**Patrol robot for switch rooms**

**Who and why**
- Substation operators send people round to read gauges and look for hot joints. They want a wheeled robot that patrols indoors alone, aims cameras at the equipment and sends back pictures.
- The operator runs the robot and repairs it in its own workshop, with ordinary hand tools.

**Driving**
- At least 1 m/s on clear, level floor; ramps of 10°; door sills of 8 mm
- Turns round in an 800 mm aisle
- Finds its way without tracks or floor marks
- At most 0.25 m/s near people or obstacles; stops when its front touches something; has a stop button; stays put on a ramp without power

**Cameras**
- One zoom camera (body 50 x 84 x 58 mm) and one thermal camera (44 x 60 x 46 mm); allow 0.5 kg each
- Line of sight no higher than 1.15 m at its lowest, and raised by at least 250 mm on demand
- Looks all round without ever turning back, and 80° up and down
- Returns to an aim within 0.6°
- The zoom camera's view can be cleaned without a visit

**Size and mass**
- At most 650 long, 500 wide and 1,200 mm high with the cameras lowered
- At most 70 kg

**Power**
- 24 V system; 8 hours per charge at an average of 85 W
- Must fit the existing dock: two contacts behind the robot, 154 mm above the floor and 50 mm apart, 10 A

**Environment**
- Indoors, 5 to 40 °C, dust and splashes: IP54

**Business**
- 100 a year
- Works cost at most €12,000 each, tooling included over three years

# The design

**What the floor asks of the wheels**

I size everything at the 70 kg limit. A 10° ramp pulls with 70 x 9.81 x sin 10° = 119 N. An 8 mm sill is harder on small wheels: a 75 mm castor needs a push of 0.78 of its load to climb it, a 220 mm wheel 0.40.

Car-type steering can't turn round in 800 mm. Two driven wheels with castors can, but the castors stumble on sills, and with half the weight on the driven pair the ramp needs a friction of 0.35 instead of 0.18. I choose four driven 220 mm wheels that steer by skidding. The tyres' corners sweep a circle of 2 x √(218² + 245²) = 656 mm.

Skidding costs torque, so the wheelbase is short, 280 mm against a track of 402. With a friction of 0.7, each tyre passes 120 N in all. In a turn on the spot its push, 201 mm from the middle, balances its own scrubbing, 140 mm from it. So 120 x 140 / 245 = 69 N of that is push, or about 7.5 N m at the wheel.

**Wheel drives that the crew can change**

Each wheel has a 150 W, 3,000 rpm servo gearmotor with a 30:1 planetary gearhead: 0.478 x 30 x 0.9 = 12.9 N m, rated at 10. At 100 rpm the robot does 1.15 m/s. Two of these motors end to end leave 24 mm between them.

The gearhead shouldn't carry the scrubbing. Its keyed shaft enters a separate C45 axle in two 6004 bearings. The tyre's side force and weight put about 17 N m on bearings 12 mm apart, some 1.5 kN each, against a static rating of about 5 kN. The turned housing bolts through the tub's wall.

**Stopping without tipping**

A spring brake of 0.25 N m holds 7.5 N m at the wheel, or 68 N at the tyre. The loaded pair alone holds 136 N on the ramp. A stronger brake would be worse: with the cameras up, I estimate the centre of mass at 362 mm high and 125 mm behind the front axle, so the rear wheels lift at 125/362 = 0.35 g. In a stop the lightened rear tyres slide, so I estimate it at 0.3 g, and limit the drivers' braking to the same.

The soft edge on the bumper is only 24 mm deep, so it can't absorb a stop from full speed. Full speed is therefore allowed only forward, on the level, with the mast down and 1 m clear ahead. Otherwise the limit is 0.2 m/s. A safety relay with an off-delay of half a second would allow 100 mm of pushing against a leg at 0.2 m/s, so this one cuts all drives at once when the edge or the stop button acts. The edge then still yields under 15 mm, as its rail takes at least 9 of the 24. Braking at 0.3 g takes 7 of them, which leaves relay, contactor and brakes 40 ms at most to act. That must be tested; if they take longer, the 0.2 m/s has to come down. Down a 10° ramp only 0.13 g of braking is left, and 0.2 m/s would take 16 mm. There the limit is 0.05 m/s: even if the robot rolls freely for the 40 ms and gains 0.07 m/s, it stops in about 9 mm. That must be tested too.

**A tub with the weight at the bottom**

The 8 kg battery, 25.6 V and 33 Ah, lies between the axles. It holds 845 Wh, and eight hours at 85 W take 680. It leaves downward on a door in the belly, and the gearmotors and axle cartridges come out the same way. A side hatch would have to share its wall with the wheels.

The tub is 3 mm S235, laser cut, bent and welded; its mass lies where it steadies the robot. A 5 mm steel deck across two bulkheads carries the mast. Round and above it, a 2 mm aluminium shell keeps the top light.

**Seeing the way**

A 16-line lidar maps the room. On the head it would rise and turn with the cameras, so it stands on its own bracket ahead of the mast, in a scoop of the cover. It sees little more than the front half circle. Two ultrasonic sensors look back for docking.

**Raising the cameras**

A fixed mast at the upper height would break the 1,200 mm limit. Two nested extruded columns, 106 and 94 mm square, give 300 mm of travel. A belt lift would need a brake. A Tr16 x 4 screw has a lead angle of 5.2°, below the friction angle of about 8.5° for bronze on steel, and holds by itself at rest. Greased, that angle can fall to 5.9°: if the mast then sinks in a driving test, it needs a brake. The moving parts weigh about 10.4 kg, or 102 N, and the drive is rated at 300 N.

The columns slide on eight acetal pads with shims chosen at assembly. At full height the pad rows are still 194 mm apart, so 0.15 mm of play lets the mast lean by only 0.04°. On the pads' 43 mm flats it can also twist, by 0.075 / 21.5 = 0.2° each way.

**Aiming two cameras from one housing**

One box for both cameras would need a fork with drives in its arms. I put the drives in a central housing and a pod on each end of one tilt shaft, so the cameras balance each other across the mast.

Pan and tilt use the same drive: a NEMA 17 stepper, a 2:1 belt and a 50:1 worm. The worm's lead angle of 4° holds the aim without a brake. At half the stepper's 0.26 N m and 41% worm efficiency it gives 0.13 x 100 x 0.41 = 5.3 N m; I rate it at 4. Pods of 3.2 kg whose centre lies 30 mm off the shaft need 0.9. Tooth play of 0.08 mm and worm float of 0.05 mm at a radius of 25 mm make 0.3°.

**Leads that never wind up**

Turning without end rules out a cable loop, so a 14-way slip ring sits in the pan spindle. Below it, the leads hang as a retractile coil above the lift screw and pass the screw in a fixed steel conduit. The pods' leads run through the hollow tilt shaft and only twist.

**Keeping dust and splashes out**

Wheel axles, pan and tilt have lip seals, the window wiper's shaft has an O-ring, the hatches close on foam, and the fan and inlet have splash-proof grilles. A rubber wiper closes the telescope. A small motor swings another across the zoom camera's window.

**Processes for a hundred a year**

- Flat and bent parts are laser cut, with no tools to pay for.
- The cover is vacuum formed ABS: one milled tool, and sides that lean by 29° release easily.
- The shroud round the mast is too deep for that. Its surface is about 5.5 times its footprint, so a 3 mm sheet would thin to some 0.5 mm. It is moulded in an aluminium tool without slides. The mudguards, 400 a year, are moulded too.
- Precise head and column parts are milled from 6061.

**Assembly and service**

The tub is welded and coated, then takes axles, motors, deck and electronics. The column is bolted down as a finished unit. Shell, cover and shroud are lowered over it, then come the column's cap, the head and the pods, and last the battery on its door. Fuses are reached through the hatches with a hex key.

**Check against the brief**

- Speed: met, 1.15 m/s under the conditions above.
- Ramp: met by calculation; rated drive is 4 x 10 / 0.11 = 364 N against 119.
- Sills: to be tested.
- Aisle: met, 656 mm.
- Finding its way: to be tested.
- Speed near people: missed. It's set at 0.2 m/s, to be tested, but the slowing is the controller's work and isn't safety rated. Should it fail, 1.15 m/s can hurt someone: a safety laser scanner and speed monitor must cut the drives above 0.25 m/s unless the robot drives forward and the way ahead is clear, at a price that weighs on the €12,000. The scanner's place, with a clear view at leg height, the reach of its field and the monitor's own speed signal have to be worked out.
- Stop button: fitted, to be tested. Touch stop: missed at the sides. The 280 mm edge is fitted, to be tested, but doesn't cover the front tyres, 182 to 220 mm from the middle; it must be widened across them. Holding on the ramp: met by calculation, 136 N against 119.
- Cameras: both fit the pods' 84 x 80 mm room. Line of sight 1,013 to 1,313 mm: met. Endless pan and 90° of tilt each way: met.
- Aim: 0.3° nominal, an estimated 0.46° over the tolerances; to be tested. The mast's twist can add 0.4° from side to side, so pan is missed at up to 0.86°: the column's pads need springs or closer shims.
- Window cleaning: to be tested.
- Size: met, 565 x 447 x 1,073 mm. The tilting hoods reach about 1,112.
- Mass: budget 55 kg, perhaps 62 with the steel as thick as it is; under 70 either way, to be weighed once scanner, speed monitor and floor sensors are added.
- Running time: met by calculation with a new pack; below about 80% of its capacity it falls short and must be changed. Dock contacts: met, at 154 mm and 50 mm apart, with a 20 A diode and a 15 A fuse for the 10 A.
- IP54 and temperature: to be tested.
- Cost: not costed; parts, work and the tools' share over 300 robots must be priced before release. The formed cover, the untooled sheet parts and the shared aiming drive serve it.
- Hand tools: met for the wheels. Electronics beyond the hatches' reach need the cover off, and changing the battery or a gearmotor also takes trestles and a jack. Does your workshop have both?

A 50 mm step down can topple the robot, and guarding against that is missed so far. Floor sensors at its corners must stop it short of such an edge, yet let it down a 10° ramp; their reach has to be worked out from the braking distance at full speed.

A weak spot stays open: cover and shroud are closed rings. To lift them off, the head and the column's cap must come off first, and the upper limit switch before the cover. Does that suit your workshop? If not, both rings must be split.

The model that follows lacks the scanner, speed monitor, floor sensors and wider soft edge. The robot can't be released until these are added and tested.

design.py (build123d, millimetres) builds the pieces and their assembly, and ends with product, the parts list, where each made piece names the folder of its shop programs. Its other words: bodies: what moves as one, the first standing still; joins: how the copies of a body hold; joints: a tree, each at 0 in the pose drawn; flexible: thin and springy; stops: copies that meet at the end of a range; couples: gears, screws, belts and cables; rolls: how it runs on the floor; cables: drawn only; order: each copy with the way it comes from, and how far; show: about six seconds of the product at work; along: threaded on before the wire is fixed; in_place: wound, tied or threaded where it sits; yearly: how many are made in a year; spec: the ratings, loads, sizes and flows of such a product; drives: what moves each axis; tools: tool points with their payload; unit: two parts of one bought reducer or screw. Part 1 of 5:

FILE: design.py
"""Four-wheeled inspection robot with a lift column and a two-pod pan-tilt head. Its front is -y, its left +x."""
from math import acos, atan, cos, degrees, pi, radians, sin, tan

from build123d import *


# ---- Metric screws: ISO 261 pitches, tap drills, ISO 273 clearance holes, counterbores
# Every machine screw goes in with medium thread locker, which also seals its thread
PITCH = {1.6: 0.35, 3: 0.5, 4: 0.7, 5: 0.8, 6: 1, 6.35: 1.27, 8: 1.25, 16: 1.5, 22: 1}
CORE = {3: 2.5, 4: 3.3, 5: 4.2, 6: 5, 8: 6.8, 16: 14.5}
CLEAR = {1.6: 1.8, 3: 3.4, 4: 4.5, 5: 5.5, 6: 6.6, 8: 9}
SINK = {1.6: 3.4, 4: 7.5, 5: 9}
CLINCH = {4: (5.4, 7.9, 2), 5: (6.4, 8.7, 2), 6: (8.7, 11, 4)}  # self-clinching nuts: shank, body, height
LEAD_IN, SINK_DEPTH, M3_THREAD = 0.5, 6, 5
STEEL_T, SKIN_T, PLATE_T = 3, 2, 5
PLATE_R = 8  # the thinner sheets are bent at an inner radius of their own thickness
SEAM, EDGE_BREAK = 0.2, 0.3
GASKET_T, GASKET_GAP = 1, 0.8
FOAM_T, FOAM_GAP, FOAM_BAND = 3, 2, 6  # closed-cell seals: free, squeezed, width
PIN = (3, 16)  # ISO 2338

# ---- Wheels
AXLE_Y, AXLE_Z, TRACK = 140, 110, 402
TYRE_D, TYRE_W, TREAD_BLOCKS = 220, 38, 48
RIM_D, SPOKES, WHEEL_PCD, WHEEL_DISC_T = 170, 6, 50, 8
GUARD_R, GUARD_W, GUARD_ANGLE, GUARD_ROOT, GUARD_TIP = 115.5, 46, 52, 3, 2
GUARD_T, GUARD_FOOT, GUARD_BLEND = 2.5, 63, 1.5  # its flange

# ---- Wheel drive, measured outward from the gearhead's face
DRIVE_X, DRIVE_L = 142, 130
GEAR_FRAME, GEAR_PILOT, GEAR_PCD, GEAR_SHAFT, GEAR_KEY = 60, 50, 70, 14, 5
HOUSING_D, HOUSING_FLATS, HOUSING_FLANGE, HOUSING_L, SPIGOT_D = 79, 60, 26, 54, 52
HOUSING_PCD, HOUSING_BOLT_ANGLE, HOUSING_THREAD, PILOT_DEPTH = 66, 15, 15, 4
B6004, B6007, B6201, F626 = (20, 42, 12), (35, 62, 14), (12, 32, 10), (6, 19, 6)  # ISO 15: bore, outside, width
K6 = 0.01  # a k6 seat over its nominal size
BEARING_AT, WHEEL_GROOVE = 23, (44.5, 1.85)  # DIN 472 groove
SLEEVE_D, SLEEVE_L, WHEEL_SEAL = 25, 8, (25, 35, 6)
SLEEVE_AT = BEARING_AT + 2 * B6004[2]
HUB_AT, HUB_L, HUB_D, HUB_FLANGE_D, HUB_FLANGE_T = SLEEVE_AT + SLEEVE_L, 18, 34, 63, 6
AXLE_HEAD_D, AXLE_END, AXLE_SOCKET, AXLE_KEYWAY, AXLE_THREAD = 26, 72, 24, 20.5, 16
KEY_W, KEY_L, KEY_AT, KEY_FLOOR = 6, 14, 63.5, 6.5  # DIN 6885
HUB_KEYWAY_TO, AXLE_KEYWAY_TO, HUB_WASHER = 12.8, 9.3, (8.4, 28, 4)
RIM_AT = TRACK / 2 - DRIVE_X

# ---- Frame
BODY_W, BODY_L, BODY_Y, BODY_R = 350, 500, -9, 32
FRONT, REAR = BODY_Y - BODY_L / 2, BODY_Y + BODY_L / 2
TUB_INSET, TUB_Z = SKIN_T + FOAM_GAP, 119
TUB_W, TUB_L, TUB_R = BODY_W - 2 * TUB_INSET, BODY_L - 2 * TUB_INSET, BODY_R - TUB_INSET
TUB_FRONT, TUB_REAR = BODY_Y - TUB_L / 2, BODY_Y + TUB_L / 2
INSIDE_W, BELLY = TUB_W - 2 * STEEL_T, 74  # the floor lies 3 under the bearing housings
TUB_SIDE = [(-270, TUB_Z), (-223, TUB_Z), (-166, BELLY - 3), (170, BELLY - 3), (206, TUB_Z), (250, TUB_Z),
            (250, 180), (204, 180), (192, 196), (-200, 196), (-215, 180), (-270, 180)]
LIP_Z, FLOOR_KNEES = 121, (-222, -165, 168, 204)
FLOOR_Z = BELLY + STEEL_T
BULKHEAD_Y, BULKHEAD_FLANGE, BULKHEAD_PORT = 97, 28, (146, 184)
BULKHEAD_WINDOW, WINDOW_RISE = (288, 72), 13  # gearmotors and axle cartridges pass it on their way to the battery door
BULKHEAD_TOP, DECK_T, DECK_W, DECK_Y = 222, 5, 320, (-240, 210)  # the deck carries the mast between the bulkheads
DECK_Z = BULKHEAD_TOP + DECK_T
DECK_SCREW = (148, 115)
DECK_PORTS, PORT_D = [(0, -164), (92, 140), (142, 43)], 22
DECK_WINDOWS = [(0, -42, 120, 90), (-33, 114, 170, 120)]
BATTERY, PAD_T, TRAY_RIM = (250, 164, 125), 3, 24
# The pack plugs itself into a socket in the deck; turned round, its terminal box meets the floor and its plug the deck
TERMINAL_BOX, PLUG, PLUG_X, PLUG_TAPER = (24, 36, 40), (12, 28, 24), 137, 4
RECEPTACLE, RECEPTACLE_Z, RECEPTACLE_MOUTH = (20, 36), (-21, 10), 2.5
DOOR, DOOR_T, DOOR_OPENING, DOOR_OPENING_AT = (334, 228), 3, (296, 184), (5, 0)  # the battery comes out downward on its door
DOOR_TOP, DOOR_SCREW_ROWS = BELLY - GASKET_GAP, [(40, 106), (115, 106), (160, 35)]
BATTERY_Z = DOOR_TOP + DOOR_T + PAD_T
STRAP_X, STRAP_W, STRAP_SCREW_Z, STRAP_FOOT = 105, 25, 188, 178
STRAP_PAD_T, STRAP_SQUEEZE = 5, 1.7
STRAP_Z = BATTERY_Z + BATTERY[2] + STRAP_PAD_T - STRAP_SQUEEZE
DRIVER, DRIVER_Z, DRIVER_SOCKETS = (140, 56, 24), 188, (6, 1)

# ---- Bumper, lamps, charging contacts
EDGE_L, EDGE_H, EDGE_D, EDGE_Z, EDGE_SCREWS, EDGE_LEAD_X = 280, 35, 24, 142.5, (-120, 0, 120), 40
APRON = [(0, 102), (48, 102), (54, 97), (122, 97), (128, 104), (131, 125), (140, 125), (140, 172), (0, 172)]
APRON_SCREWS = [(-63, 165), (63, 165)]
LAMP, LAMP_X, LAMP_Z, LAMP_EAR = (27, 13), 91, 111, 20
BUSH_D, LAMP_LEAD_Y = 8, TUB_FRONT + 10
CONTACT_BLOCK, CONTACT_Z, CONTACT_X, CONTACT_SCREW_X = (120, 36, 40), 154, 25, 51  # the contacts stand 7 beyond the stop button
CONTACT_WALL, CONTACT_SINK = 10, 8.5
CONTACT_D, CONTACT_HEAD, CONTACT_STEM, CONTACT_HOLE, CONTACT_PORT = 24, 4, 22, 6.2, 20

# ---- Body shell
SHELL_Z = (172, 372)
# The shell slides over a foam strip and bevelled spacers on the tub, and lands on the bumper plate and the contact block
SHELL_SCREW_Y, SHELL_SCREW_Z, SHELL_HOLE, SHELL_SPACER, TUB_SEAL_Z = 32, 186, 7, (6.4, 12, 1.6), 173
HATCH, HATCH_Z, HATCH_SCREW, HATCH_OPENING = (204, 120), 273, (92, 48), (168, 84)
HATCH_T, HATCH_SPACER = 3, (4.3, 8, FOAM_GAP)
SONAR_X, SONAR_Z, SONAR_D, BEZEL_D, BEZEL_H, PANEL_HOLE = 121, 200, 25, 33, 6, 22.3
GRIP, GRIP_HOLE, GRIP_Y, GRIP_Z, GRIP_DEPTH, GRIP_WALL = (64, 30), (58, 25), 123, 254, 30, 1.5
GRIP_PLAY, GRIP_LIP, BARB, BARB_W, BARB_PLAY = 0.2, 3, 0.7, 24, 0.4
ANTENNA_X, ANTENNA_Y, ANTENNA_Z, ANTENNA_D, ANTENNA_L = 202, 170, 300, 25, 296
ARM_W, ARM_L, ARM_ROOT, ARM_TIP, ARM_SCREWS, ARM_PORT = 34, 44, 58, 32, (-8, -42), (-23, 12)
ARM_THREAD, ARM_BORE, ARM_SCREW_THREAD = 14, 30, 11.5
BACKING, BACKING_AT = (44, 110), -25  # spreads a knock on the antenna over the shell
STOP_AT, SWITCH_AT, FAN_AT, SPEAKER_AT, INLET_AT = (-12, 19), (-60, 19), (48, 0), (-12, -22), (-60, -24)
FAN_PITCH, SPEAKER_PITCH, FAN_T, SPEAKER_T, FILTER_T = 50, 29, 15, 5, 4
FAN_SLOTS, SPEAKER_SLOTS, INLET_SLOTS = (40, 8), (20, 4), (40, 5)  # length, count

# ---- Cover; its sizes are those of its inside, which lies on the forming tool
COVER_T, COVER_R, COVER_RIM, EAVES_Z = 3, 4, 371, 375.5
SIDE_LEAN, FRONT_LEAN = 29, 32
COVER_ROWS = [(360, -265, 252, 35), (500, -236, 172, 62)]  # z, front, rear, corner radius
COVER_DECK, COVER_CROWN = 421, 479
COVER_BACK = [(300, 428), (78, 463), (42, COVER_CROWN)]
SCOOP_Y, SCOOP_R, SCOOP_FILLET = -700, (585, 598), 7
COVER_SEAL = (6, 4, 1.4)  # width, height, squeeze
TAB_W, TAB_L, TAB_HOLE, TAB_FRONT_X, TAB_SIDE_Y = 24, 22, 12, 61, 158

# ---- Lidar and shroud
MAST_Y = -44
LIDAR_D, LIDAR_H, LIDAR_Y, LIDAR_Z, LIDAR_BAND, LIDAR_DOWELS = 103, 72, -172, 421, (19, 56), 88.9
LIDAR_HOLE_D, MAST_HOLE, MAST_HOLE_R, COVER_HOLE = 106, (112, 116, 2), 6, 5
COLUMN_SEAL, COLUMN_SEAL_SQUEEZE = (119, 123, 5), 2
# The lidar is sealed to its seat by an O-ring; the cover clamps a foam ring on the seat's flange
SEAT_D, SEAT_T, SEAT_FLANGE_T, SEAT_PORT, LIDAR_GASKET = 116, 7, 2.7, (0, -34, 18), (LIDAR_D, 115, 6)
LIDAR_RING, LIDAR_GROOVE, TRIPOD_HOLE, SEAT_DOWEL_HOLE = (96, 1.5), (2, 1.15), 6.8, 4.1
# A dowel places the lidar; a pin with a slimmer tip clocks it within 0.13 degrees and lets their distance stray by 0.2 each way
LIDAR_PIN, PIN_TIP_D = (4, 16), 3.7
PIN_SHOULDER, SEAT_PIN_HOLE = (5, 6.8), 5.3  # its shoulder is shut in between bracket and lidar
STAND_Z = LIDAR_Z - SEAT_T
STAND_WEB_Y, STAND_FOOT, STAND_TOP, STAND_W, STAND_SCREW = -114, 36, 80, (144, 100), (62, -139)
STAND_HOLE, STAND_WASHER = 9, (6.4, 17, 3)  # the lidar is centred in the cover's opening by these
SHROUD_ROWS = [(COVER_CROWN + COVER_T, 160, -112, 36, 14), (692, 121, -104.5, 16.5, 9)]  # z, width, front, rear, corner radius
SHROUD_T, VISOR_Z, VISOR_TIP, VISOR_SLOPE = 2.5, 496, (-246, 508), 20
VISOR_FOOT = [(70, -100), (70, -150), (63, -205), (38, -247)]
VISOR_TOP = [(66, -100), (63, -150), (55, -203), (36, -245)]
SHROUD_MOUTH, SHROUD_HOLE, VISOR_GAP, VISOR_BLEND = 109, 3.2, 142, 1.5
SHROUD_SCREW_Z = 8
CLEAT, CLEAT_PILOT = (60, 13, 15), 2.3

# ---- Electronics
TRAY, TRAY_AT, TRAY_MOUNT, MOUNT_H = (218, 168), (-33, 114), (100, 76), 15
TRAY_Z = DECK_Z + MOUNT_H + PLATE_T
EAR, EAR_T, SOCKET_H = 5, 2.5, 6
UNITS = {  # size, place, sockets across and along its top
    "Computer": ((100, 130, 48), (-82, 114, TRAY_Z), (1, 4)),
    "Motion controller": ((70, 44, 22), (28, 66, TRAY_Z), (6, 3)),
    "Ethernet switch": ((70, 44, 24), (28, 114, TRAY_Z), (6, 1)),
    "Radio": ((70, 44, 20), (28, 162, TRAY_Z), (4, 1)),
    "Converter": ((60, 64, 24), (-112, -198, DECK_Z), (3, 2)),
    "Safety relay": ((60, 64, 26), (112, -198, DECK_Z), (3, 2)),
    "Inertial unit": ((30, 30, 16), (-112, -142, DECK_Z), (1, 1)),
    "Lift driver": ((44, 30, 20), (112, -142, DECK_Z), (3, 1)),
    "Fuse holder": ((52, 52, 30), (118, 181, DECK_Z), (4, 3)),
    "Charging diode": ((44, 24, 18), (108, 64, DECK_Z), (3, 1)),
    "Contactor": ((44, 36, 42), (110, 96, DECK_Z), (3, 1)),
}
BOARD_T, BOARD_R, BOARD_HOLE = 1.6, 4, 3.2
POWER_BOARD, POWER_BOARD_Y, POWER_HOLES, SPACER_H = (120, 58), -209, (55, 24), 10
POWER_PLUGS = {"converter": (-42, 15), "safety": (-25, 15), "head": (-1, 15), "lift": (27, 15), "supply": (-36, -19), "motors": (-1, -17), "bus": (-1, 23.5)}
HEAD_BOARD, HEAD_BOARD_Y, HEAD_HOLES = (78, 68), -15, (35, 30)
HEAD_PLUGS = {"supply": (-25, 13), "bus": (-15.5, 13), "thermal link": (-6, 13), "zoom link": (5, 13), "zoom": (6, 3), "wiper": (6, -3), "thermal": (-6, 3),
              "lamps": (-4, -3), "tilt motor": (23, 2), "pan motor": (29, -34), "pan encoder": (-26, -9), "tilt encoder": (-23, 2)}

# ---- Lift column
STROKE = 300
PEDESTAL_W, PEDESTAL_L, PEDESTAL_FOOT, PEDESTAL_SCREW = 170, 130, 125, (111, 42)
PEDESTAL_OPENING = [(-43, -33), (-14, -33), (-14, -49), (28, -49), (28, -10), (62, -10), (62, 38), (-43, 38)]
FOOT_Z, FOOT_W, FOOT_T, FOOT_BOLT = 295, 130, 14, 55
OUTER_W, OUTER_TOP, OUTER_PORT, PROFILE_WALL, PORT_BOSS = 106, 849, 47.5, 3, 4.7
INNER_W, INNER_CHAMFER, INNER_PORT, FLUTE_X, FLUTE = 94, 7, 39, 18, (1.6, 0.6)
OUTER_Z, POST_H, POST_X = FOOT_Z + FOOT_T, 40, 43
SLIDE_Z, SLIDE_T, SLIDE_CHAMFER, MAGNET_SEAT = OUTER_Z + POST_H, 20, 12, (6.1, 3.2)
COLLAR_W, COLLAR_T, WIPER_LIP = 108, 16, 0.3
DRAIN, DRAIN_X = (3, 1.5), 32  # water that the wiper holds back runs out at the rear
# Slide block and collar are aluminium like the profiles; each holds four acetal pads
GLIDE, GLIDE_ROOM, SLIDE_PLAY, GUIDE_GAP = (48, 5, 13), 0.2, 0.05, 0.8
# The profiles' widths stray by 0.3: a shim behind each pad, chosen at assembly from 0.3 to 0.8, sets 0.05 to 0.15 of play across each pair
SHIM_L, SHIM_T = 42, 0.5
GLIDE_POCKET = (GLIDE[0] + GLIDE_ROOM, GLIDE[1] + 2 * SHIM_T)
COLUMN_BORE, GLIDE_DEPTH = OUTER_W - 2 * PROFILE_WALL, GLIDE[2] + GLIDE_ROOM
SLIDE_BACK = COLUMN_BORE / 2 - GUIDE_GAP
SLIDE_GLIDES, COLLAR_GLIDES = (COLUMN_BORE - GLIDE[1]) / 2 - SLIDE_PLAY, (INNER_W + GLIDE[1]) / 2 + SLIDE_PLAY
CAP_Z, CAP_W, CAP_T, CAP_R, CAP_POCKET, CAP_HOLE, HEAD_BOLT = 896, 124, 21, 10, (72, 12), 30, 53
CAP_CHAMFER, CAP_THREAD = 2, 14
LEAD_D, LEAD_PITCH, LEAD_END_D, LEAD_FLAT = 16, 4, 10, 4
NUT_D, NUT_L, NUT_FLANGE, NUT_PCD = 24, 30, (46, 6), 35
GEARBOX, GEARBOX_SCREW, RETAINER_BORE = (50, 60, 40), (19, 24), 27
# The reeds lie along the travel, each with its middle beyond the magnet's last place: it closes about 5 before the stop and stays closed
MAGNET, MAGNET_Z, REED_X, REED_BEYOND, REED, REED_EAR, REED_T = (6, 3), 10, 31, 9, (32, 10, 5), 12, 3
REED_Z = (SLIDE_Z + MAGNET_Z - REED_BEYOND, SLIDE_Z + MAGNET_Z + STROKE + REED_BEYOND)
# The head's leads pass the lead screw in a fixed conduit; their retractile coil hangs wholly above the screw
CONDUIT_D, CONDUIT_BORE, CONDUIT_AT, CONDUIT_L, CONDUIT_SEAT, CONDUIT_PORT = 18, 16, (0, -33.5), 400, (18.1, 11), 20
CONDUIT_Z, COIL_R, COIL_Z, COIL_PITCH, COIL_TURNS = OUTER_Z - CONDUIT_SEAT[1], 28, 718, 13.5, 7
PORT_THREAD, END_WASHER, STOP_WASHER = 15, (5.3, 15, 2), (5.3, 25, 3)

# ---- Head, about the mast's axis
# Two bent panels wrap its front and rear, so that their joints and screws lie behind the pods
BASE_Z, BASE_FLANGE_T, NECK_W, NECK_R, NECK_TOP, FLARE = CAP_Z + CAP_T, 4, 92, 6, 953, 4
NECK_BORE, PAN_SEAL, BASE_FLOOR = 74, (70, 80, 7), BASE_Z + 4
HEAD_W, HEAD_D, HEAD_R = 122, 116, 8
HEAD_Z, HEAD_FLOOR, HEAD_TAPER, LID_Z, LID_T, LID_CHAMFER = 955, 969, 13, 1061, 11, 6
BOSS_Z, PAN_BEARING_Z, PAN_GROOVE, PAN_RELIEF = 928, 933, (65, 2.15), (55, 2)
PAN_HOLE = 48  # passes the spindle's DIN 471 circlip, spread, with its lugs
SPINDLE_PILOT, SPINDLE_FLANGE, SPINDLE_PCD, SPINDLE_SHOULDER, SPINDLE_STEP = 46, (66, 6), 56, 42, 966
SPINDLE_GROOVE, SHAFT_GROOVE = (33, 1.6), (19, 1.3)  # DIN 471 grooves
RING_BORE, RING_DEPTH, RING_PCD, RING_THREAD = 23, 37, 35, 7  # 22 mm capsule slip ring
RING_L, ROTOR_DRUM, ROTOR_D, ROTOR_END, ROTOR_FLATS = 26, (12, 24), 8, 33, (6.5, 6)  # flats: across, long
RING_SOCKET, MAST_PLUG_END = (-6, -14), -40  # M16 circular connector, IEC 61076-2-106
SHAFT_D, SHAFT_BORE, SHAFT_FLAT, SHAFT_HALF, SHAFT_WINDOW = 20, 10, 9, 77, (22, -2, 2)  # window: length, floor, radius
TILT_Z, CHEEK_X, CHEEK_SCREW, LID_SCREW = 1021, 44, (52, 30), (50, 42)
TILT_SEAL, TILT_RELIEF = (20, 28, 4), 36
FLOOR_GRIP, CHEEK_GRIP, LID_GRIP, FLAT_L = 5, 10, 4, 7
WING_Y, REBATE_Y, WING_PLAY, WING_SCREWS = 34, 33.5, 0.2, [(41, -38), (41, 24)]
SILL, SILL_GAP = (106, 3.5, 1.5), 1
CHEEK_T, CHEEK_SPAN = HEAD_W / 2 - CHEEK_X, (HEAD_FLOOR - TILT_Z, LID_Z - GASKET_GAP - TILT_Z)
CHEEK_END, CHEEK_REBATE, CHEEK_R, CHEEK_THREAD = HEAD_D / 2 - SKIN_T - FOAM_GAP, CHEEK_T - SKIN_T - WING_PLAY, 4, 9
TILT_SWEEP, OVERRUN = 90, 3  # tilt and wiper meet their stops so many degrees beyond their sweep
TILT_PIN_R, TILT_PIN_OUT, TILT_SLOT = 18.5, 3, (4, 2.5)
TILT_SLOT_ANGLES = [270 + s * (TILT_SWEEP + OVERRUN - degrees((TILT_SLOT[0] - PIN[0]) / 2 / TILT_PIN_R)) for s in (-1, 1)]
LID_POCKET, LID_BOSS, LID_THREAD = (86, 106, 8), (8, 4), 4.3
ENCODER_RING, ENCODER_AT, READER_SCREW = (30, 4), 3, (33, 7)

# ---- Worm drive of pan and tilt: the worm lies along z, its motor toward +x, its wheel toward +y
MODULE, WHEEL_TEETH, PRESSURE_ANGLE, BACKLASH = 1, 50, 20, 0.08  # 0.18 degrees of play
WORM_D, WORM_L, WORM_NECK, WORM_ENDS, CLIP_GROOVE = 14, 16, 8, (-28.5, 40), (5, 0.75)
WORM_CENTRES, LEAD_ANGLE = (WORM_D + MODULE * WHEEL_TEETH) / 2, degrees(atan(MODULE / WORM_D))
WHEEL_FACE, WHEEL_HUB, WHEEL_KEY_AT = 10, (32, 8), 4
LUG_Z, LUG_T, LUG_R, BRACKET_BASE, BRACKET_WEB, BRACKET_SCREW = 18, 6, 12, 16, 6, (-9, 9)
BRACKET_DOWEL, DOWEL_OUT, DOWEL_HOLE = 18, 4, (3.02, 6)  # two dowels, in line with the screws, set the centre distance
NEMA17, NEMA_HOLES, NEMA_PILOT, NEMA_SEAT, STEPPER_L = 42, 31, 22, 22.2, 34
BELT_CENTRES, BELT_W, BELT_T, PULLEY_Z, PULLEY_TEETH = 38.7, 6, 1, 27, (32, 16)  # belt 126-2GT-6
TAKE_UP = 1  # the stepper slides so far each way to tension the belt
FLANGE_T = 1.5  # of the F626 bearings
CLIP_Z = LUG_Z + LUG_T + FLANGE_T
# A shim under the lower clip, chosen at assembly in steps of 0.05, leaves the worm 0.05 of end float at most; its shoulders stand clear of the bearings
WORM_SHIM, SHOULDER_GAP, CLIP_T = (6, 9, 0.3), 0.3, 0.7
WORM_SHOULDER = CLIP_Z - F626[2] - SHOULDER_GAP
CLIP_GROOVES = (CLIP_GROOVE[1] - CLIP_Z - WORM_SHIM[2] - CLIP_T, CLIP_Z)  # their inner flanks
PAN_WHEEL_Z, TILT_WHEEL_X = HEAD_FLOOR + BRACKET_BASE, CHEEK_X - BRACKET_BASE
SPINDLE_TOP = PAN_WHEEL_Z + WHEEL_FACE / 2 + WHEEL_HUB[1]

# ---- Slip ring drive: a fork on the head's floor turns a tube in the spindle, which turns the rotor and carries its leads
SPINDLE_BORE, TUBE_D, TUBE_BORE, TUBE_MOUTH, TUBE_COLLAR, TUBE_FLATS = 11, 10.4, 6, 8, (14, 8), (9, 6)
TUBE_PLAY, FORK_PLAY = 0.2, 0.3  # the tube floats at both ends, so that it puts no side load on the rotor
TUBE_SOCKET, TUBE_SOCKET_DEPTH, TUBE_SOCKET_R = (ROTOR_D + TUBE_PLAY, ROTOR_FLATS[0] + TUBE_PLAY), 5, 1.5
FORK_W, FORK_R, FORK_GAP, FORK_TINE, FORK_RISER, FORK_HEEL, FORK_SCREW = 20, 1.5, 1.5, 6.5, -28.5, -43, (-39, 5)
FORK_TOP, TUBE_Z, TUBE_PROUD = SPINDLE_TOP + FORK_GAP + SKIN_T, BASE_Z + ROTOR_END - TUBE_SOCKET_DEPTH, 1
TUBE_L = FORK_TOP + TUBE_PROUD - TUBE_Z
RING_LEAD_D, TIE_X, TIE_Y, TIE_W, TIE_T, TIE_HEAD = 2, -19, 5.5, 2.5, 1, (4.5, 4, 3.5)  # a tie keeps the leads off the tilt shaft

# ---- Pods
POD_X, POD_W, POD_H, POD_L, POD_R = 120, 96, 88, 118, 10
POD_ROOM, POD_PORT, POD_BOSS, POD_THREAD = (84, 80), (41, 37), 4.5, 10
FACE_T, FACE_SPIGOT, SPIGOT_R, FACE_RECESS, FACE_SINK = 3, 6, 18, 2, 2.24 * 3
POD_HUB_D, POD_HUB_L, POD_PCD, POD_SET_AT, POD_HOLE = 44, 10, 32, 4, 20.02  # the shaft pilots the tube, and the stop pin clocks it
DOG, DOG_HOLE = (3.5, 2.5), (3.6, 3)  # ISO 4028 M5 point, and its hole in the tilt shaft
LENS_Z, WINDOW_D, WINDOW_T, WINDOW_RING = -8, 48, 3, (54, 6, 44)
GERMANIUM, THERMAL_HOLE, THERMAL_MOUTH, O_RING, O_RING_GAP = (42, 3), 35, 43, (38, 1.5), 1.2
KEEPER_D, KEEPER_PCD, GERMANIUM_SEAT = 60, 51, 42.3
SPOT_X, SPOT_Z, SPOT_D, SPOT_BODY, MIC_D, MIC_HOLE = 19, 29, 18, 14, 6, 6.1
WIPER_AT, WIPER_L, WIPER_W, WIPER_T, WIPER_HUB, WIPER_LEAN, WIPER_GAP = (32, -24), 61, 7, 3, (14, 6), 3, 1
WIPER_SWEEP, WIPER_SHAFT, WIPER_HOLE, WIPER_GLAND, N20_HOLES, BLADE_PRESS = 100, 3, 3.2, (4.6, 1.3), 4.5, 0.4
WIPER_PIN, WIPER_PIN_R, WIPER_PIN_ANGLE, WIPER_PIN_OUT, WIPER_SLOT = (2, 8), 4.8, 140, 2.7, (2.5, 2)  # stop under the hub
BLADE_L, BLADE_H, BLADE_AT = 40, WIPER_HUB[1] + WIPER_GAP + BLADE_PRESS, 37
HOOD_W, HOOD_Y, HOOD_TOP, HOOD_SKIRT, HOOD_R, HOOD_SCREW = 105, (-72, 76), 50, 23, 11, 35
SLED_W, SLED_FRONT, SLED_LEG, SLED_SCREW, CAMERA_BASE, CAMERA_SCREW = 48, -42, 28, (14, -15), -33, (14, 18)
POD_END = POD_L / 2 + GASKET_GAP
PRONG_W, PRONG_L, PRONG_SLOT, PRONG_LEAD = 6, 3.5, (8.2, 2.1, 4), 1  # the sled's front rests in the faceplate


# ---- Patterns and places
def corners(x, y):
    return [(-x, -y), (x, -y), (x, y), (-x, y)]


def polar(r, angle):
    return r * cos(radians(angle)), r * sin(radians(angle))


def circle_of(d, count, start=0):
    return [polar(d / 2, start + 360 * k / count) for k in range(count)]


def facing(origin, z, x):
    return Location(Plane(origin=origin, z_dir=z, x_dir=x))


def glides(out):
    """Places on the column's four sides."""
    return [Rot(0, 0, 90 * k) * Pos(0, out) for k in range(4)]


UP, DOWN, LEFT, RIGHT, AHEAD, BEHIND = (0, 0, 1), (0, 0, -1), (1, 0, 0), (-1, 0, 0), (0, -1, 0), (0, 1, 0)
FLIP, ABOUT = Rot(180, 0, 0), Rot(0, 0, 180)
GEAR_BOLTS = circle_of(GEAR_PCD, 4, 45)
HOUSING_BOLTS = corners(*polar(HOUSING_PCD / 2, HOUSING_BOLT_ANGLE))
WHEEL_BOLTS = circle_of(WHEEL_PCD, SPOKES)
SHELL_SCREWS = [(s * AXLE_Y + k * SHELL_SCREW_Y, SHELL_SCREW_Z) for s in (-1, 1) for k in (-1, 1)]
DOOR_SCREWS = [spot for row in DOOR_SCREW_ROWS for spot in corners(*row)]
PEDESTAL_SCREWS = [(x, MAST_Y + y) for x, y in corners(*PEDESTAL_SCREW)]
STAND_SCREWS = [(s * STAND_SCREW[0], STAND_SCREW[1]) for s in (-1, 1)]
TRAY_MOUNTS = [(TRAY_AT[0] + x, TRAY_AT[1] + y) for x, y in corners(*TRAY_MOUNT)]
POWER_SCREWS = [(x, POWER_BOARD_Y + y) for x, y in corners(*POWER_HOLES)]
HEAD_BOARD_SCREWS = [(x, HEAD_BOARD_Y + y) for x, y in corners(*HEAD_HOLES)]
UNIT_SCREWS = [(x + s * (size[0] / 2 + EAR), y, z) for size, (x, y, z), _ in UNITS.values() for s in (-1, 1)]
RECEPTACLE_SCREWS = [(PLUG_X, s * (RECEPTACLE[1] / 2 + EAR)) for s in (-1, 1)]
FLOOR_SCREWS = corners(*CHEEK_SCREW) + [(s * BRACKET_SCREW[1], BRACKET_SCREW[0] - WORM_CENTRES) for s in (-1, 1)]
TILT_DRIVE_SCREWS = [(WORM_CENTRES - BRACKET_SCREW[0], s * BRACKET_SCREW[1]) for s in (-1, 1)]
PAN_DOWELS = [(s * BRACKET_DOWEL, BRACKET_SCREW[0] - WORM_CENTRES) for s in (-1, 1)]
TILT_DOWELS = [(WORM_CENTRES - BRACKET_SCREW[0], s * BRACKET_DOWEL) for s in (-1, 1)]
PANEL_SCREWS = [(s * y, z) for s in (-1, 1) for y, z in WING_SCREWS]
PRONGS = [(s * (SLED_W - PRONG_W) / 2, CAMERA_BASE - SKIN_T / 2) for s in (-1, 1)]
WIPER_PIN_AT = tuple(a + b for a, b in zip(WIPER_AT, polar(WIPER_PIN_R, WIPER_PIN_ANGLE + WIPER_LEAN)))
STEPPER_SCREWS = [(BELT_CENTRES + x, y) for x, y in corners(NEMA_HOLES / 2, NEMA_HOLES / 2)]
READER_SCREWS = [(s * READER_SCREW[1], READER_SCREW[0]) for s in (-1, 1)]
FORK_SCREWS = [(FORK_SCREW[0], s * FORK_SCREW[1]) for s in (-1, 1)]
KEEPER_SCREWS = [(x, LENS_Z + y) for x, y in circle_of(KEEPER_PCD, 3, 90)]
# The shell's tabs: a place on the knee with z outward and y up, and how far the tab leans in; a gasket lies between tab and cover
FRONT_KNEE, SIDE_KNEE = (EAVES_Z - GASKET_GAP / sin(radians(lean)) for lean in (FRONT_LEAN, SIDE_LEAN))
TABS = [(facing((s * TAB_FRONT_X, FRONT, FRONT_KNEE), AHEAD, LEFT), FRONT_LEAN) for s in (-1, 1)] + [
    (facing((s * BODY_W / 2, BODY_Y + k * TAB_SIDE_Y, SIDE_KNEE), (s, 0, 0), (0, s, 0)), SIDE_LEAN) for s in (1, -1) for k in (-1, 1)]
TAB_SEATS = [place * Rot(-lean, 0, 0) * Pos(0, TAB_HOLE) for place, lean in TABS]
COVER_SEATS = [seat * Pos(0, 0, GASKET_GAP + COVER_T) for seat in TAB_SEATS]
# A cleat lies against the inside of each of the shroud's side walls, abreast of the mast
SHROUD_SLOPE = (SHROUD_ROWS[0][1] - SHROUD_ROWS[1][1]) / 2 / (SHROUD_ROWS[1][0] - SHROUD_ROWS[0][0])
CLEAT_SECTION = [(SHROUD_ROWS[0][1] / 2 - SHROUD_T - y, SHROUD_ROWS[0][0] + z) for y, z in ((CLEAT[1], 0), (0, 0), (CLEAT[2] * SHROUD_SLOPE, CLEAT[2]), CLEAT[1:])]
CLEAT_SEAT = facing((0, SHROUD_ROWS[0][1] / 2, SHROUD_ROWS[0][0]), (0, 1, SHROUD_SLOPE), RIGHT) * Pos(0, SHROUD_SCREW_Z)
CLEATS = [Pos(0, MAST_Y) * Rot(0, 0, angle) for angle in (-90, 90)]
CLEAT_SEATS = [place * CLEAT_SEAT for place in CLEATS]


# ---- Features; each works on the part that is being built
def level(z, down=False):
    """A level plane; seen from below, its y is reversed."""
    return Plane(origin=(0, 0, z), z_dir=DOWN if down else UP, x_dir=LEFT)


def turned(outline, mode=Mode.ADD):
    """A body of revolution about z from (diameter, z) corners."""
    with BuildSketch(Plane.XZ) as section:
        Polygon(*[(d / 2, z) for d, z in outline], align=None)
    revolve(section.sketch, Axis.Z, mode=mode)


def disc(d, z0, z1, at=((0, 0),), plane=Plane.XY, mode=Mode.ADD):
    with BuildSketch(plane.offset(z0)) as section:
        with Locations(*at):
            Circle(d / 2)
    extrude(section.sketch, z1 - z0, mode=mode)


def slab(w, h, z0, z1, r=0, at=((0, 0),), plane=Plane.XY, mode=Mode.ADD):
    with BuildSketch(plane.offset(z0)) as section:
        with Locations(*at):
            if r:
                RectangleRounded(w, h, r)
            else:
                Rectangle(w, h)
    extrude(section.sketch, z1 - z0, mode=mode)


def prism(outline, z0, z1, r=0, plane=Plane.XY, mode=Mode.ADD):
    with BuildSketch(plane.offset(z0)) as section:
        Polygon(*outline, align=None)
        if r:
            fillet(section.vertices(), r)
    extrude(section.sketch, z1 - z0, dir=plane.z_dir, mode=mode)


def hexagon(flats, z0, z1, mode=Mode.ADD):
    prism(circle_of(flats / cos(pi / 6), 6), z0, z1, mode=mode)


def hole(d, z0, z1, at=((0, 0),), plane=Plane.XY):
    disc(d, z0, z1, at, plane, Mode.SUBTRACT)


def pocket(w, h, z0, z1, r=0, at=((0, 0),), plane=Plane.XY):
    slab(w, h, z0, z1, r, at, plane, Mode.SUBTRACT)


def tapped(d, depth, at, plane):
    """Blind threads under a plane, drilled three pitches deeper."""
    hole(d, -depth, 0, at, plane)
    hole(CORE[d], -depth - 3 * PITCH[d], 0, at, plane)


def seat(d, mouth, floor):
    """A bore on z with a lead-in at its mouth."""
    step = LEAD_IN if floor > mouth else -LEAD_IN
    turned([(0, mouth), (d + 2 * LEAD_IN, mouth), (d, mouth + step), (d, floor), (0, floor)], Mode.SUBTRACT)


def folded(line, t, z0, z1, plane, r=None):
    """Sheet of thickness t, bent along its middle line at an inner radius r."""
    with BuildSketch(plane.offset(z0)) as section:
        with BuildLine():
            FilletPolyline(*line, radius=(r or t) + t / 2)
        trace(line_width=t)
    extrude(section.sketch, z1 - z0, dir=plane.z_dir)


def keyseat(z, plane=Plane.YZ):
    with BuildSketch(plane.offset(KEY_FLOOR)) as section:
        with Locations((0, z)):
            SlotOverall(KEY_L, KEY_W, rotation=90)
    extrude(section.sketch, KEY_W, mode=Mode.SUBTRACT)


def two_flats(across, length, end):
    """Along x, on the upper end of a round on z."""
    pocket(2 * across, across, end - length, end, at=[(0, -across), (0, across)])


def vent(length, count, t, at=(0, 0)):
    with BuildSketch() as slots:
        with Locations(at), GridLocations(0, 6, 1, count):
            SlotOverall(length, 3.5)
    extrude(slots.sketch, t, mode=Mode.SUBTRACT)


def glide_pockets(out, z):
    with BuildSketch(level(z)) as section:
        with Locations(*glides(out)):
            SlotOverall(*GLIDE_POCKET)
    extrude(section.sketch, GLIDE_DEPTH, mode=Mode.SUBTRACT)


def arc_slot(r, start, end, width, z0, z1):
    """The way of a stop pin about z, between two angles."""
    with BuildSketch(level(z0)) as section:
        with BuildLine(mode=Mode.PRIVATE):
            way = CenterArc((0, 0), r, start, end - start)
        SlotArc(way, width)
    extrude(section.sketch, z1 - z0, dir=UP, mode=Mode.SUBTRACT)


def octagon(w, cut, shift=0):
    """A square with cut corners, shifted toward the left and the front."""
    a, b = w / 2, w / 2 - cut
    return [(x + shift, y - shift) for x, y in ((a, -b), (a, b), (b, a), (-b, a), (-a, b), (-a, -b), (-b, -a), (b, -a))]


def both_sides(half):
    return half + [(-x, y) for x, y in reversed(half) if x]


def brushed(ring, below):
    """A rolled ring with both edges of its lower rim broken."""
    with BuildPart() as piece:
        add(ring)
        rim = piece.faces().filter_by(GeomType.PLANE).filter_by(lambda f: f.normal_at().Z < -0.5 and f.center().Z < below)
        chamfer(rim.edges().filter_by(lambda e: e.length > 2 * STEEL_T), EDGE_BREAK)
    return piece.part


# ---- Frame
def rolled_tub_wall():
    with BuildPart() as wall:
        slab(TUB_W, TUB_L, 0, DECK_Z, TUB_R, [(0, BODY_Y)])
        pocket(INSIDE_W, TUB_L - 2 * STEEL_T, 0, DECK_Z, TUB_R - STEEL_T, [(0, BODY_Y)])
        prism(TUB_SIDE, -BODY_W, BODY_W, plane=Plane.YZ, mode=Mode.INTERSECT)
        pocket(SEAM, 4 * STEEL_T, 0, DECK_Z, at=[(0, TUB_REAR)])
        for d, spots in ((SPIGOT_D + 0.3, [(0, 0)]), (CLEAR[5], GEAR_BOLTS), (CLEAR[6], HOUSING_BOLTS)):
            hole(d, -BODY_W, BODY_W, [(s * AXLE_Y + y, AXLE_Z + z) for s in (-1, 1) for y, z in spots], Plane.YZ)
        hole(CLINCH[5][0], -BODY_W, BODY_W, SHELL_SCREWS, Plane.YZ)
        hole(CLINCH[5][0], 0, BODY_L, APRON_SCREWS, Plane.XZ)
        hole(BUSH_D, 0, BODY_L, [(EDGE_LEAD_X, EDGE_Z)], Plane.XZ)
        hole(CONTACT_PORT, -BODY_L, 0, [(s * CONTACT_X, CONTACT_Z) for s in (-1, 1)], Plane.XZ)
        hole(CLINCH[4][0], -BODY_L, 0, [(s * CONTACT_SCREW_X, CONTACT_Z) for s in (-1, 1)], Plane.XZ)
    return wall.part


def make_tub_wall():
    return brushed(rolled_tub_wall(), LIP_Z)


def make_tub_floor():
    lip, belly = LIP_Z + STEEL_T / 2, BELLY + STEEL_T / 2
    ends = (TUB_FRONT + STEEL_T, TUB_REAR - STEEL_T)
    with BuildPart() as floor:
        folded([(ends[0], lip), *zip(FLOOR_KNEES, (lip, belly, belly, lip)), (ends[1], lip)], STEEL_T, -INSIDE_W / 2, INSIDE_W / 2, Plane.YZ)
        slab(INSIDE_W, TUB_L - 2 * STEEL_T, 0, DECK_Z, TUB_R - STEEL_T, [(0, BODY_Y)], mode=Mode.INTERSECT)
        hole(BUSH_D, 0, DECK_Z, [(s * LAMP_X, LAMP_LEAD_Y) for s in (-1, 1)])
        pocket(*DOOR_OPENING, BELLY, FLOOR_Z, 8, [DOOR_OPENING_AT])
        hole(CLINCH[4][0], BELLY, FLOOR_Z, DOOR_SCREWS)
    return floor.part


def make_bulkhead():
    y, top = BULKHEAD_Y - STEEL_T / 2, BULKHEAD_TOP - STEEL_T / 2
    with BuildPart() as bulkhead:
        folded([(y, FLOOR_Z), (y, top), (BULKHEAD_Y + BULKHEAD_FLANGE, top)], STEEL_T, -INSIDE_W / 2, INSIDE_W / 2, Plane.YZ)
        for d, x, z in ((PORT_D, *BULKHEAD_PORT), (CLEAR[5], STRAP_X, STRAP_SCREW_Z), (3, DRIVER[0] / 2 + EAR, DRIVER_Z)):
            hole(d, -BULKHEAD_Y, 0, [(-x, z), (x, z)], Plane.XZ)
        pocket(*BULKHEAD_WINDOW, -BULKHEAD_Y, 0, 12, [(0, AXLE_Z + WINDOW_RISE + 1)], Plane.XZ)
        hole(CLINCH[6][0], top - STEEL_T, BULKHEAD_TOP, [(s * DECK_SCREW[0], DECK_SCREW[1]) for s in (-1, 1)])
    return bulkhead.part


def make_battery_door():
    with BuildPart() as door:
        slab(*DOOR, 0, DOOR_T, 12)
        chamfer(door.edges().group_by(Axis.Z)[0], LEAD_IN)
        with Locations(*[Pos(x, y) * FLIP for x, y in DOOR_SCREWS]):
            CounterSinkHole(CLEAR[4] / 2, 4.5, counter_sink_angle=90)
    return door.part


def make_door_gasket():
    with BuildPart() as gasket:
        slab(DOOR[0] - 1, DOOR[1] - 1, 0, GASKET_T, 12)
        pocket(*DOOR_OPENING, 0, GASKET_T, 8, [DOOR_OPENING_AT])
        hole(CLEAR[4], 0, GASKET_T, DOOR_SCREWS)
    return gasket.part


def make_battery_tray():
    x, y, z = BATTERY[0] / 2 + DOOR_T, BATTERY[1] / 2 + DOOR_T, DOOR_T / 2
    with BuildPart() as tray:
        folded([(-x, TRAY_RIM), (-x, z), (x, z), (x, TRAY_RIM)], DOOR_T, 40 - y, y - 40, Plane.XZ)
        folded([(-y, TRAY_RIM), (-y, z), (y, z), (y, TRAY_RIM)], DOOR_T, 60 - x, x - 60, Plane.YZ)
    return tray.part


def make_battery_pad():
    with BuildPart() as pad:
        slab(BATTERY[0] - 10, BATTERY[1] - 80, 0, PAD_T, 5)
    return pad.part


def make_battery_strap():
    y, z = BULKHEAD_Y - 1.5 * STEEL_T, STRAP_Z + STEEL_T / 2
    with BuildPart() as strap:
        folded([(-y, STRAP_FOOT), (-y, z), (y, z), (y, STRAP_FOOT)], STEEL_T, -STRAP_W / 2, STRAP_W / 2, Plane.YZ)
        hole(CLINCH[5][0], -BULKHEAD_Y, BULKHEAD_Y, [(0, STRAP_SCREW_Z)], Plane.XZ)
    return strap.part


def make_strap_pad():
    with BuildPart() as pad:
        slab(STRAP_W - 1, BATTERY[1] - 10, 0, STRAP_PAD_T, 3)
    return pad.part


def make_deck():
    with BuildPart() as deck:
        slab(DECK_W, DECK_Y[1] - DECK_Y[0], 0, DECK_T, 20, [(0, sum(DECK_Y) / 2)])
        for x, y, w, h in DECK_WINDOWS:
            pocket(w, h, 0, DECK_T, 15, [(x, y)])
        hole(PORT_D, 0, DECK_T, DECK_PORTS)
        pocket(RECEPTACLE[0] + 1, RECEPTACLE[1] + 1, 0, DECK_T, 2, [(PLUG_X, 0)])
        hole(CLEAR[6], 0, DECK_T, corners(*DECK_SCREW))
        hole(CLINCH[6][0], 0, DECK_T, PEDESTAL_SCREWS + STAND_SCREWS)
        hole(CLINCH[4][0], 0, DECK_T, TRAY_MOUNTS)
        hole(3, 0, DECK_T, POWER_SCREWS + RECEPTACLE_SCREWS + [(x, y) for x, y, z in UNIT_SCREWS if z == DECK_Z])
    return deck.part


def make_electronics_tray():
    with BuildPart() as tray:
        slab(*TRAY, 0, PLATE_T, 8, [TRAY_AT])
        hole(5, 0, PLATE_T, TRAY_MOUNTS)
        hole(3, 0, PLATE_T, [(x, y) for x, y, z in UNIT_SCREWS if z == TRAY_Z])
    return tray.part


def make_bumper_plate():
    with BuildPart() as plate:
        prism(both_sides(APRON[1:-1]), 0, PLATE_T, 3)
        pocket(LAMP[0] + 0.6, LAMP[1] + 0.6, 0, PLATE_T, 3, [(s * LAMP_X, LAMP_Z) for s in (-1, 1)])
        hole(3, 0, PLATE_T, [(s * LAMP_X + k * LAMP_EAR, LAMP_Z) for s in (-1, 1) for k in (-1, 1)])
        hole(CLEAR[5], 0, PLATE_T, APRON_SCREWS)
        hole(BUSH_D, 0, PLATE_T, [(EDGE_LEAD_X, EDGE_Z)])
        with Locations(*[Pos(x, EDGE_Z) * FLIP for x in EDGE_SCREWS]):
            CounterSinkHole(CLEAR[4] / 2, 4.5, counter_sink_angle=90)
    return plate.part


def make_contact_block():
    contacts, screws = ([(-x, 0), (x, 0)] for x in (CONTACT_X, CONTACT_SCREW_X))
    with BuildPart() as block:
        slab(*CONTACT_BLOCK[:2], 0, CONTACT_BLOCK[2], 6)
        hole(CONTACT_HOLE, 0, CONTACT_BLOCK[2], contacts)
        hole(CONTACT_PORT, 0, CONTACT_BLOCK[2] - CONTACT_WALL, contacts)
        hole(CLEAR[4], 0, CONTACT_BLOCK[2], screws)
        hole(CONTACT_SINK, CONTACT_WALL, CONTACT_BLOCK[2], screws)
    return block.part


CONTACT_OUTLINE = [(4.4, CONTACT_STEM), (6, CONTACT_STEM - 0.8), (6, 0), (CONTACT_D, 0), (CONTACT_D, 1.5 - CONTACT_HEAD), (CONTACT_D - 3, -CONTACT_HEAD)]


def make_charging_contact():
    with BuildPart() as contact:
        turned([(0, CONTACT_STEM), *CONTACT_OUTLINE, (0, -CONTACT_HEAD)])
    return contact.part


# ---- Wheel drive
HOUSING_OUTLINE = [(SPIGOT_D - 2, HOUSING_L), (SPIGOT_D, HOUSING_L - 1), (SPIGOT_D, HOUSING_FLANGE), (HOUSING_D - 1, HOUSING_FLANGE),
                   (HOUSING_D, HOUSING_FLANGE - LEAD_IN), (HOUSING_D, LEAD_IN), (HOUSING_D - 1, 0)]
HOUSING_BORE = [(GEAR_PILOT + 1, 0), (GEAR_PILOT, LEAD_IN), (GEAR_PILOT, PILOT_DEPTH), (B6004[1] + 2, PILOT_DEPTH), (B6004[1], PILOT_DEPTH + 1),
                (B6004[1], SLEEVE_AT), (WHEEL_SEAL[1], SLEEVE_AT), (WHEEL_SEAL[1], HOUSING_L - LEAD_IN), (WHEEL_SEAL[1] + 1, HOUSING_L)]


def make_bearing_housing():
    with BuildPart() as housing:
        turned(HOUSING_OUTLINE + HOUSING_BORE)
        hole(WHEEL_GROOVE[0], BEARING_AT - WHEEL_GROOVE[1], BEARING_AT)
        slab(HOUSING_D + 2, HOUSING_FLATS, 0, HOUSING_L, mode=Mode.INTERSECT)
        hole(CLEAR[5], 0, HOUSING_FLANGE, GEAR_BOLTS)
        tapped(6, HOUSING_THREAD, HOUSING_BOLTS, level(HOUSING_FLANGE))
    return housing.part

AXLE_OUTLINE = [(B6004[0] - 1.5, AXLE_END), (B6004[0] - 0.02, AXLE_END - 0.75), (B6004[0] - 0.02, SLEEVE_AT + 1), (B6004[0] + K6, SLEEVE_AT),
                (B6004[0] + K6, BEARING_AT), (AXLE_HEAD_D, BEARING_AT), (AXLE_HEAD_D, PILOT_DEPTH + LEAD_IN), (AXLE_HEAD_D - 1, PILOT_DEPTH)]
AXLE_BORE = [(GEAR_SHAFT + 1, PILOT_DEPTH), (GEAR_SHAFT, PILOT_DEPTH + LEAD_IN), (GEAR_SHAFT, AXLE_SOCKET)]


def make_axle():
    with BuildPart() as axle:
        turned([(0, AXLE_END), *AXLE_OUTLINE, *AXLE_BORE, (0, AXLE_SOCKET)])
        pocket(AXLE_KEYWAY_TO, GEAR_KEY, 0, AXLE_KEYWAY, at=[(AXLE_KEYWAY_TO / 2, 0)])
        keyseat(KEY_AT)
        tapped(8, AXLE_THREAD, [(0, 0)], level(AXLE_END))
    return axle.part


SLEEVE_OUTLINE = [(SLEEVE_D - 1, SLEEVE_L), (SLEEVE_D, SLEEVE_L - 1), (SLEEVE_D, 0)]
SLEEVE_BORE = [(B6004[0] + 1, SLEEVE_L), (B6004[0] + 0.05, SLEEVE_L - LEAD_IN), (B6004[0] + 0.05, 0)]


def make_seal_sleeve():
    with BuildPart() as sleeve:
        turned(SLEEVE_OUTLINE + SLEEVE_BORE[::-1])
    return sleeve.part


HUB_OUTLINE = [(HUB_D - 2, HUB_L), (HUB_D - 0.05, HUB_L - 1), (HUB_D - 0.05, HUB_FLANGE_T), (HUB_FLANGE_D - 1, HUB_FLANGE_T),
               (HUB_FLANGE_D, HUB_FLANGE_T - LEAD_IN), (HUB_FLANGE_D, 0)]
HUB_BORE = [(B6004[0] + 1, HUB_L), (B6004[0], HUB_L - LEAD_IN), (B6004[0], LEAD_IN), (B6004[0] + 1, 0)]


def make_wheel_hub():
    with BuildPart() as hub:
        turned(HUB_OUTLINE + HUB_BORE[::-1])
        pocket(HUB_KEYWAY_TO, KEY_W, 0, HUB_L, at=[(HUB_KEYWAY_TO / 2, 0)])
        hole(5, 0, HUB_FLANGE_T, WHEEL_BOLTS)
    return hub.part


def make_mudguard():
    with BuildPart() as guard:
        for z, t, angle in ((0, GUARD_ROOT, GUARD_ANGLE), (GUARD_W, GUARD_TIP, GUARD_ANGLE - 0.5)):
            with BuildSketch(level(z)):
                with BuildLine():
                    CenterArc((0, 0), GUARD_R, 90 - angle, 2 * angle)
                trace(line_width=t)
        loft(ruled=True)
        fillet(guard.edges().group_by(Axis.Z)[-1].sort_by(SortBy.LENGTH)[:2], 12)
        with BuildSketch():
            Circle(GUARD_R)
            with Locations((0, GUARD_FOOT)):
                Rectangle(2 * GUARD_R * sin(radians(GUARD_ANGLE - 1)), GUARD_R, align=(Align.CENTER, Align.MIN), mode=Mode.INTERSECT)
        extrude(amount=GUARD_T)
        fillet(guard.edges().filter_by_position(Axis.Z, GUARD_T - 0.01, GUARD_T + 0.01).sort_by(Axis.Y)[-1], GUARD_BLEND)
        hole(CLEAR[5], 0, GUARD_T, [(s * SHELL_SCREW_Y, SHELL_SCREW_Z - AXLE_Z) for s in (-1, 1)])
    return guard.part


# ---- Body
def rolled_body_shell():
    with BuildPart() as shell:
        slab(BODY_W, BODY_L, *SHELL_Z, BODY_R, [(0, BODY_Y)])
        pocket(BODY_W - 2 * SKIN_T, BODY_L - 2 * SKIN_T, *SHELL_Z, BODY_R - SKIN_T, [(0, BODY_Y)])
        pocket(SEAM, 4 * SKIN_T, *SHELL_Z, at=[(0, REAR)])
        for (place, lean), seat in zip(TABS, TAB_SEATS):
            knee = (-SKIN_T / 2 * tan(radians(lean / 2)), -SKIN_T / 2)
            up, inward = polar(TAB_L, lean)
            line = [(SHELL_Z[1] - place.position.Z - 1, knee[1]), knee, (knee[0] + up, knee[1] - inward)]
            folded(line, SKIN_T, -TAB_W / 2, TAB_W / 2, Plane(place * Plane.YZ.location))
            hole(CLINCH[4][0], -SKIN_T - 1, 1, plane=Plane(seat))
        pocket(*HATCH_OPENING, -BODY_L, BODY_L, 6, [(0, HATCH_Z)], Plane.XZ)
        hole(CLINCH[4][0], -BODY_L, BODY_L, [(x, HATCH_Z + z) for x, z in corners(*HATCH_SCREW)], Plane.XZ)
        hole(PANEL_HOLE, -BODY_L, BODY_L, [(s * SONAR_X, SONAR_Z) for s in (-1, 1)], Plane.XZ)
        pocket(*GRIP_HOLE, -BODY_W, BODY_W, 2, [(BODY_Y + s * GRIP_Y, GRIP_Z) for s in (-1, 1)], Plane.YZ)
        hole(SHELL_HOLE, -BODY_W, BODY_W, SHELL_SCREWS, Plane.YZ)
        hole(CLEAR[4], -BODY_W, BODY_W, [(ANTENNA_Y, ANTENNA_Z + z) for z in ARM_SCREWS], Plane.YZ)
        hole(ARM_PORT[1], -BODY_W, BODY_W, [(ANTENNA_Y, ANTENNA_Z + ARM_PORT[0])], Plane.YZ)
    return shell.part


def make_body_shell():
    return brushed(rolled_body_shell(), SHELL_SCREW_Z)


def make_front_plate():
    with BuildPart() as plate:
        slab(*HATCH, 0, HATCH_T, 8)
        hole(CLEAR[4], 0, HATCH_T, corners(*HATCH_SCREW))
    return plate.part


def make_rear_panel():
    with BuildPart() as panel:
        add(make_front_plate())
        hole(PANEL_HOLE, 0, HATCH_T, [STOP_AT, SWITCH_AT])  # IEC 60947-5-1 panel holes
        for (x, y), d, pitch in ((FAN_AT, 4, FAN_PITCH), (SPEAKER_AT, 3, SPEAKER_PITCH)):
            hole(CLEAR[d], 0, HATCH_T, [(x + u, y + v) for u, v in corners(pitch / 2, pitch / 2)])
        for middle, slots in ((FAN_AT, FAN_SLOTS), (SPEAKER_AT, SPEAKER_SLOTS), (INLET_AT, INLET_SLOTS)):
            vent(*slots, HATCH_T, middle)
    return panel.part


def make_hatch_gasket():  # a narrow soft band, which four screws can squeeze; its ears hold the spacers
    with BuildPart() as gasket:
        slab(HATCH_OPENING[0] + 2 * FOAM_BAND, HATCH_OPENING[1] + 2 * FOAM_BAND, 0, FOAM_T, 6)
        disc(2 * HATCH_SPACER[1], 0, FOAM_T, corners(*HATCH_SCREW))
        pocket(*HATCH_OPENING, 0, FOAM_T, 6)
        hole(HATCH_SPACER[1], 0, FOAM_T, corners(*HATCH_SCREW))
    return gasket.part


BEZEL_OUTLINE = [(BEZEL_D - 5, BEZEL_H), (BEZEL_D - 2, BEZEL_H - 1.5), (BEZEL_D, 1), (BEZEL_D, 0)]
BEZEL_BORE = [(SONAR_D + 0.3, BEZEL_H), (SONAR_D + 0.3, BEZEL_H - 2), (PANEL_HOLE, BEZEL_H - 2), (PANEL_HOLE, 0)]


def make_sensor_bezel():
    with BuildPart() as bezel:
        turned(BEZEL_OUTLINE + BEZEL_BORE[::-1])
    return bezel.part


def make_grip():
    w, h, catch = GRIP_HOLE[0] - 2 * GRIP_PLAY, GRIP_HOLE[1] - 2 * GRIP_PLAY, -SKIN_T - BARB_PLAY
    with BuildPart() as grip:
        slab(*GRIP, 0, GRIP_WALL, 2)
        slab(w, h, -GRIP_DEPTH, 0, 2)
        pocket(w - 2 * GRIP_WALL, h - 2 * GRIP_WALL, GRIP_WALL - GRIP_DEPTH, -GRIP_LIP, 1)
        pocket(w - 2 * GRIP_WALL, h - 2 * GRIP_WALL - GRIP_LIP, -GRIP_LIP, GRIP_WALL, 1, [(0, -GRIP_LIP / 2)])  # the fingers hook behind a lip
        for s in (-1, 1):  # barbs that catch behind the shell
            prism([(s * (h / 2 - 0.2), catch), (s * (GRIP_HOLE[1] / 2 + BARB), catch), (s * (h / 2 - 0.2), catch - 4)], -BARB_W / 2, BARB_W / 2, plane=Plane.YZ)
    return grip.part


def make_antenna_bracket():
    with BuildPart() as bracket:
        prism([(0, 0), (ARM_L, 0), (ARM_L, -ARM_TIP), (4, -ARM_ROOT), (0, -ARM_ROOT)], -ARM_W / 2, ARM_W / 2, plane=Plane.XZ)
        fillet(bracket.edges().filter_by(Axis.Y).group_by(Axis.X)[-1], 3)
        hole(16, -ARM_THREAD, 0, [(ANTENNA_X - BODY_W / 2, 0)])  # M16 x 1.5 for the antenna's hollow stud
        hole(CORE[16], -ARM_BORE, 0, [(ANTENNA_X - BODY_W / 2, 0)])
        hole(ARM_PORT[1], 0, ANTENNA_X - BODY_W / 2, [(0, ARM_PORT[0])], Plane.YZ)
        tapped(4, ARM_SCREW_THREAD, [(0, z) for z in ARM_SCREWS], Plane((0, 0, 0), AHEAD, RIGHT))
    return bracket.part


def make_backing_plate():
    with BuildPart() as plate:
        slab(*BACKING, 0, PLATE_T, 8, [(0, BACKING_AT)])
        hole(CLEAR[4], 0, PLATE_T, [(0, z) for z in ARM_SCREWS])
        hole(ARM_PORT[1], 0, PLATE_T, [(0, ARM_PORT[0])])
    return plate.part


def cover_form(wall):
    """The room under the cover, grown by a wall, down past the trim line."""
    def nose(z):
        return FRONT + (z - EAVES_Z) * tan(radians(FRONT_LEAN)), z

    low, across = COVER_ROWS[0][0], wall / cos(radians(SIDE_LEAN))
    with BuildPart() as scoop:
        Cone(*(r - 0.88 * wall for r in SCOOP_R), 100, align=(Align.CENTER, Align.CENTER, Align.MIN))
        fillet(scoop.edges().sort_by(Axis.Z)[0], SCOOP_FILLET - wall)
    with BuildPart() as form:
        for z, front, rear, r in COVER_ROWS:
            with BuildSketch(level(z)), Locations((0, (front + rear) / 2)):
                RectangleRounded(BODY_W + 2 * across - 2 * (z - EAVES_Z) * tan(radians(SIDE_LEAN)), rear - front + 2 * across, r + wall)
        loft(ruled=True)
        with BuildSketch(Plane.YZ):
            Polygon(nose(low - 10), (COVER_BACK[0][0], low - 10), *COVER_BACK, nose(COVER_CROWN), align=None)
            if wall:
                offset(amount=wall, kind=Kind.INTERSECTION)
        extrude(amount=BODY_W, both=True, mode=Mode.INTERSECT)
        add(Pos(0, SCOOP_Y, COVER_DECK + wall) * scoop.part, mode=Mode.SUBTRACT)
        rims, creases = [(face, face.edges()) for face in form.faces()], []
        for edge in form.edges().filter_by(lambda e: e.center().Z > low + 1):
            normals = [face.normal_at(edge @ 0.5) for face, rim in rims if edge in rim]
            if normals[0].get_angle(normals[-1]) > 3:
                creases.append(edge)
        fillet(creases, COVER_R + wall)
    return form.part


def make_cover():
    with BuildPart() as cover:
        add(cover_form(COVER_T))
        add(cover_form(0), mode=Mode.SUBTRACT)
        split(bisect_by=level(COVER_RIM))
        hole(LIDAR_HOLE_D, COVER_DECK - 20, COVER_CROWN, [(0, LIDAR_Y)])
        pocket(*MAST_HOLE[:2], COVER_CROWN - 3, COVER_CROWN + 10, MAST_HOLE_R, [(0, MAST_Y + MAST_HOLE[2])])
        for seat in COVER_SEATS:
            hole(COVER_HOLE, -COVER_T - 1, 1, plane=Plane(seat))
    return cover.part
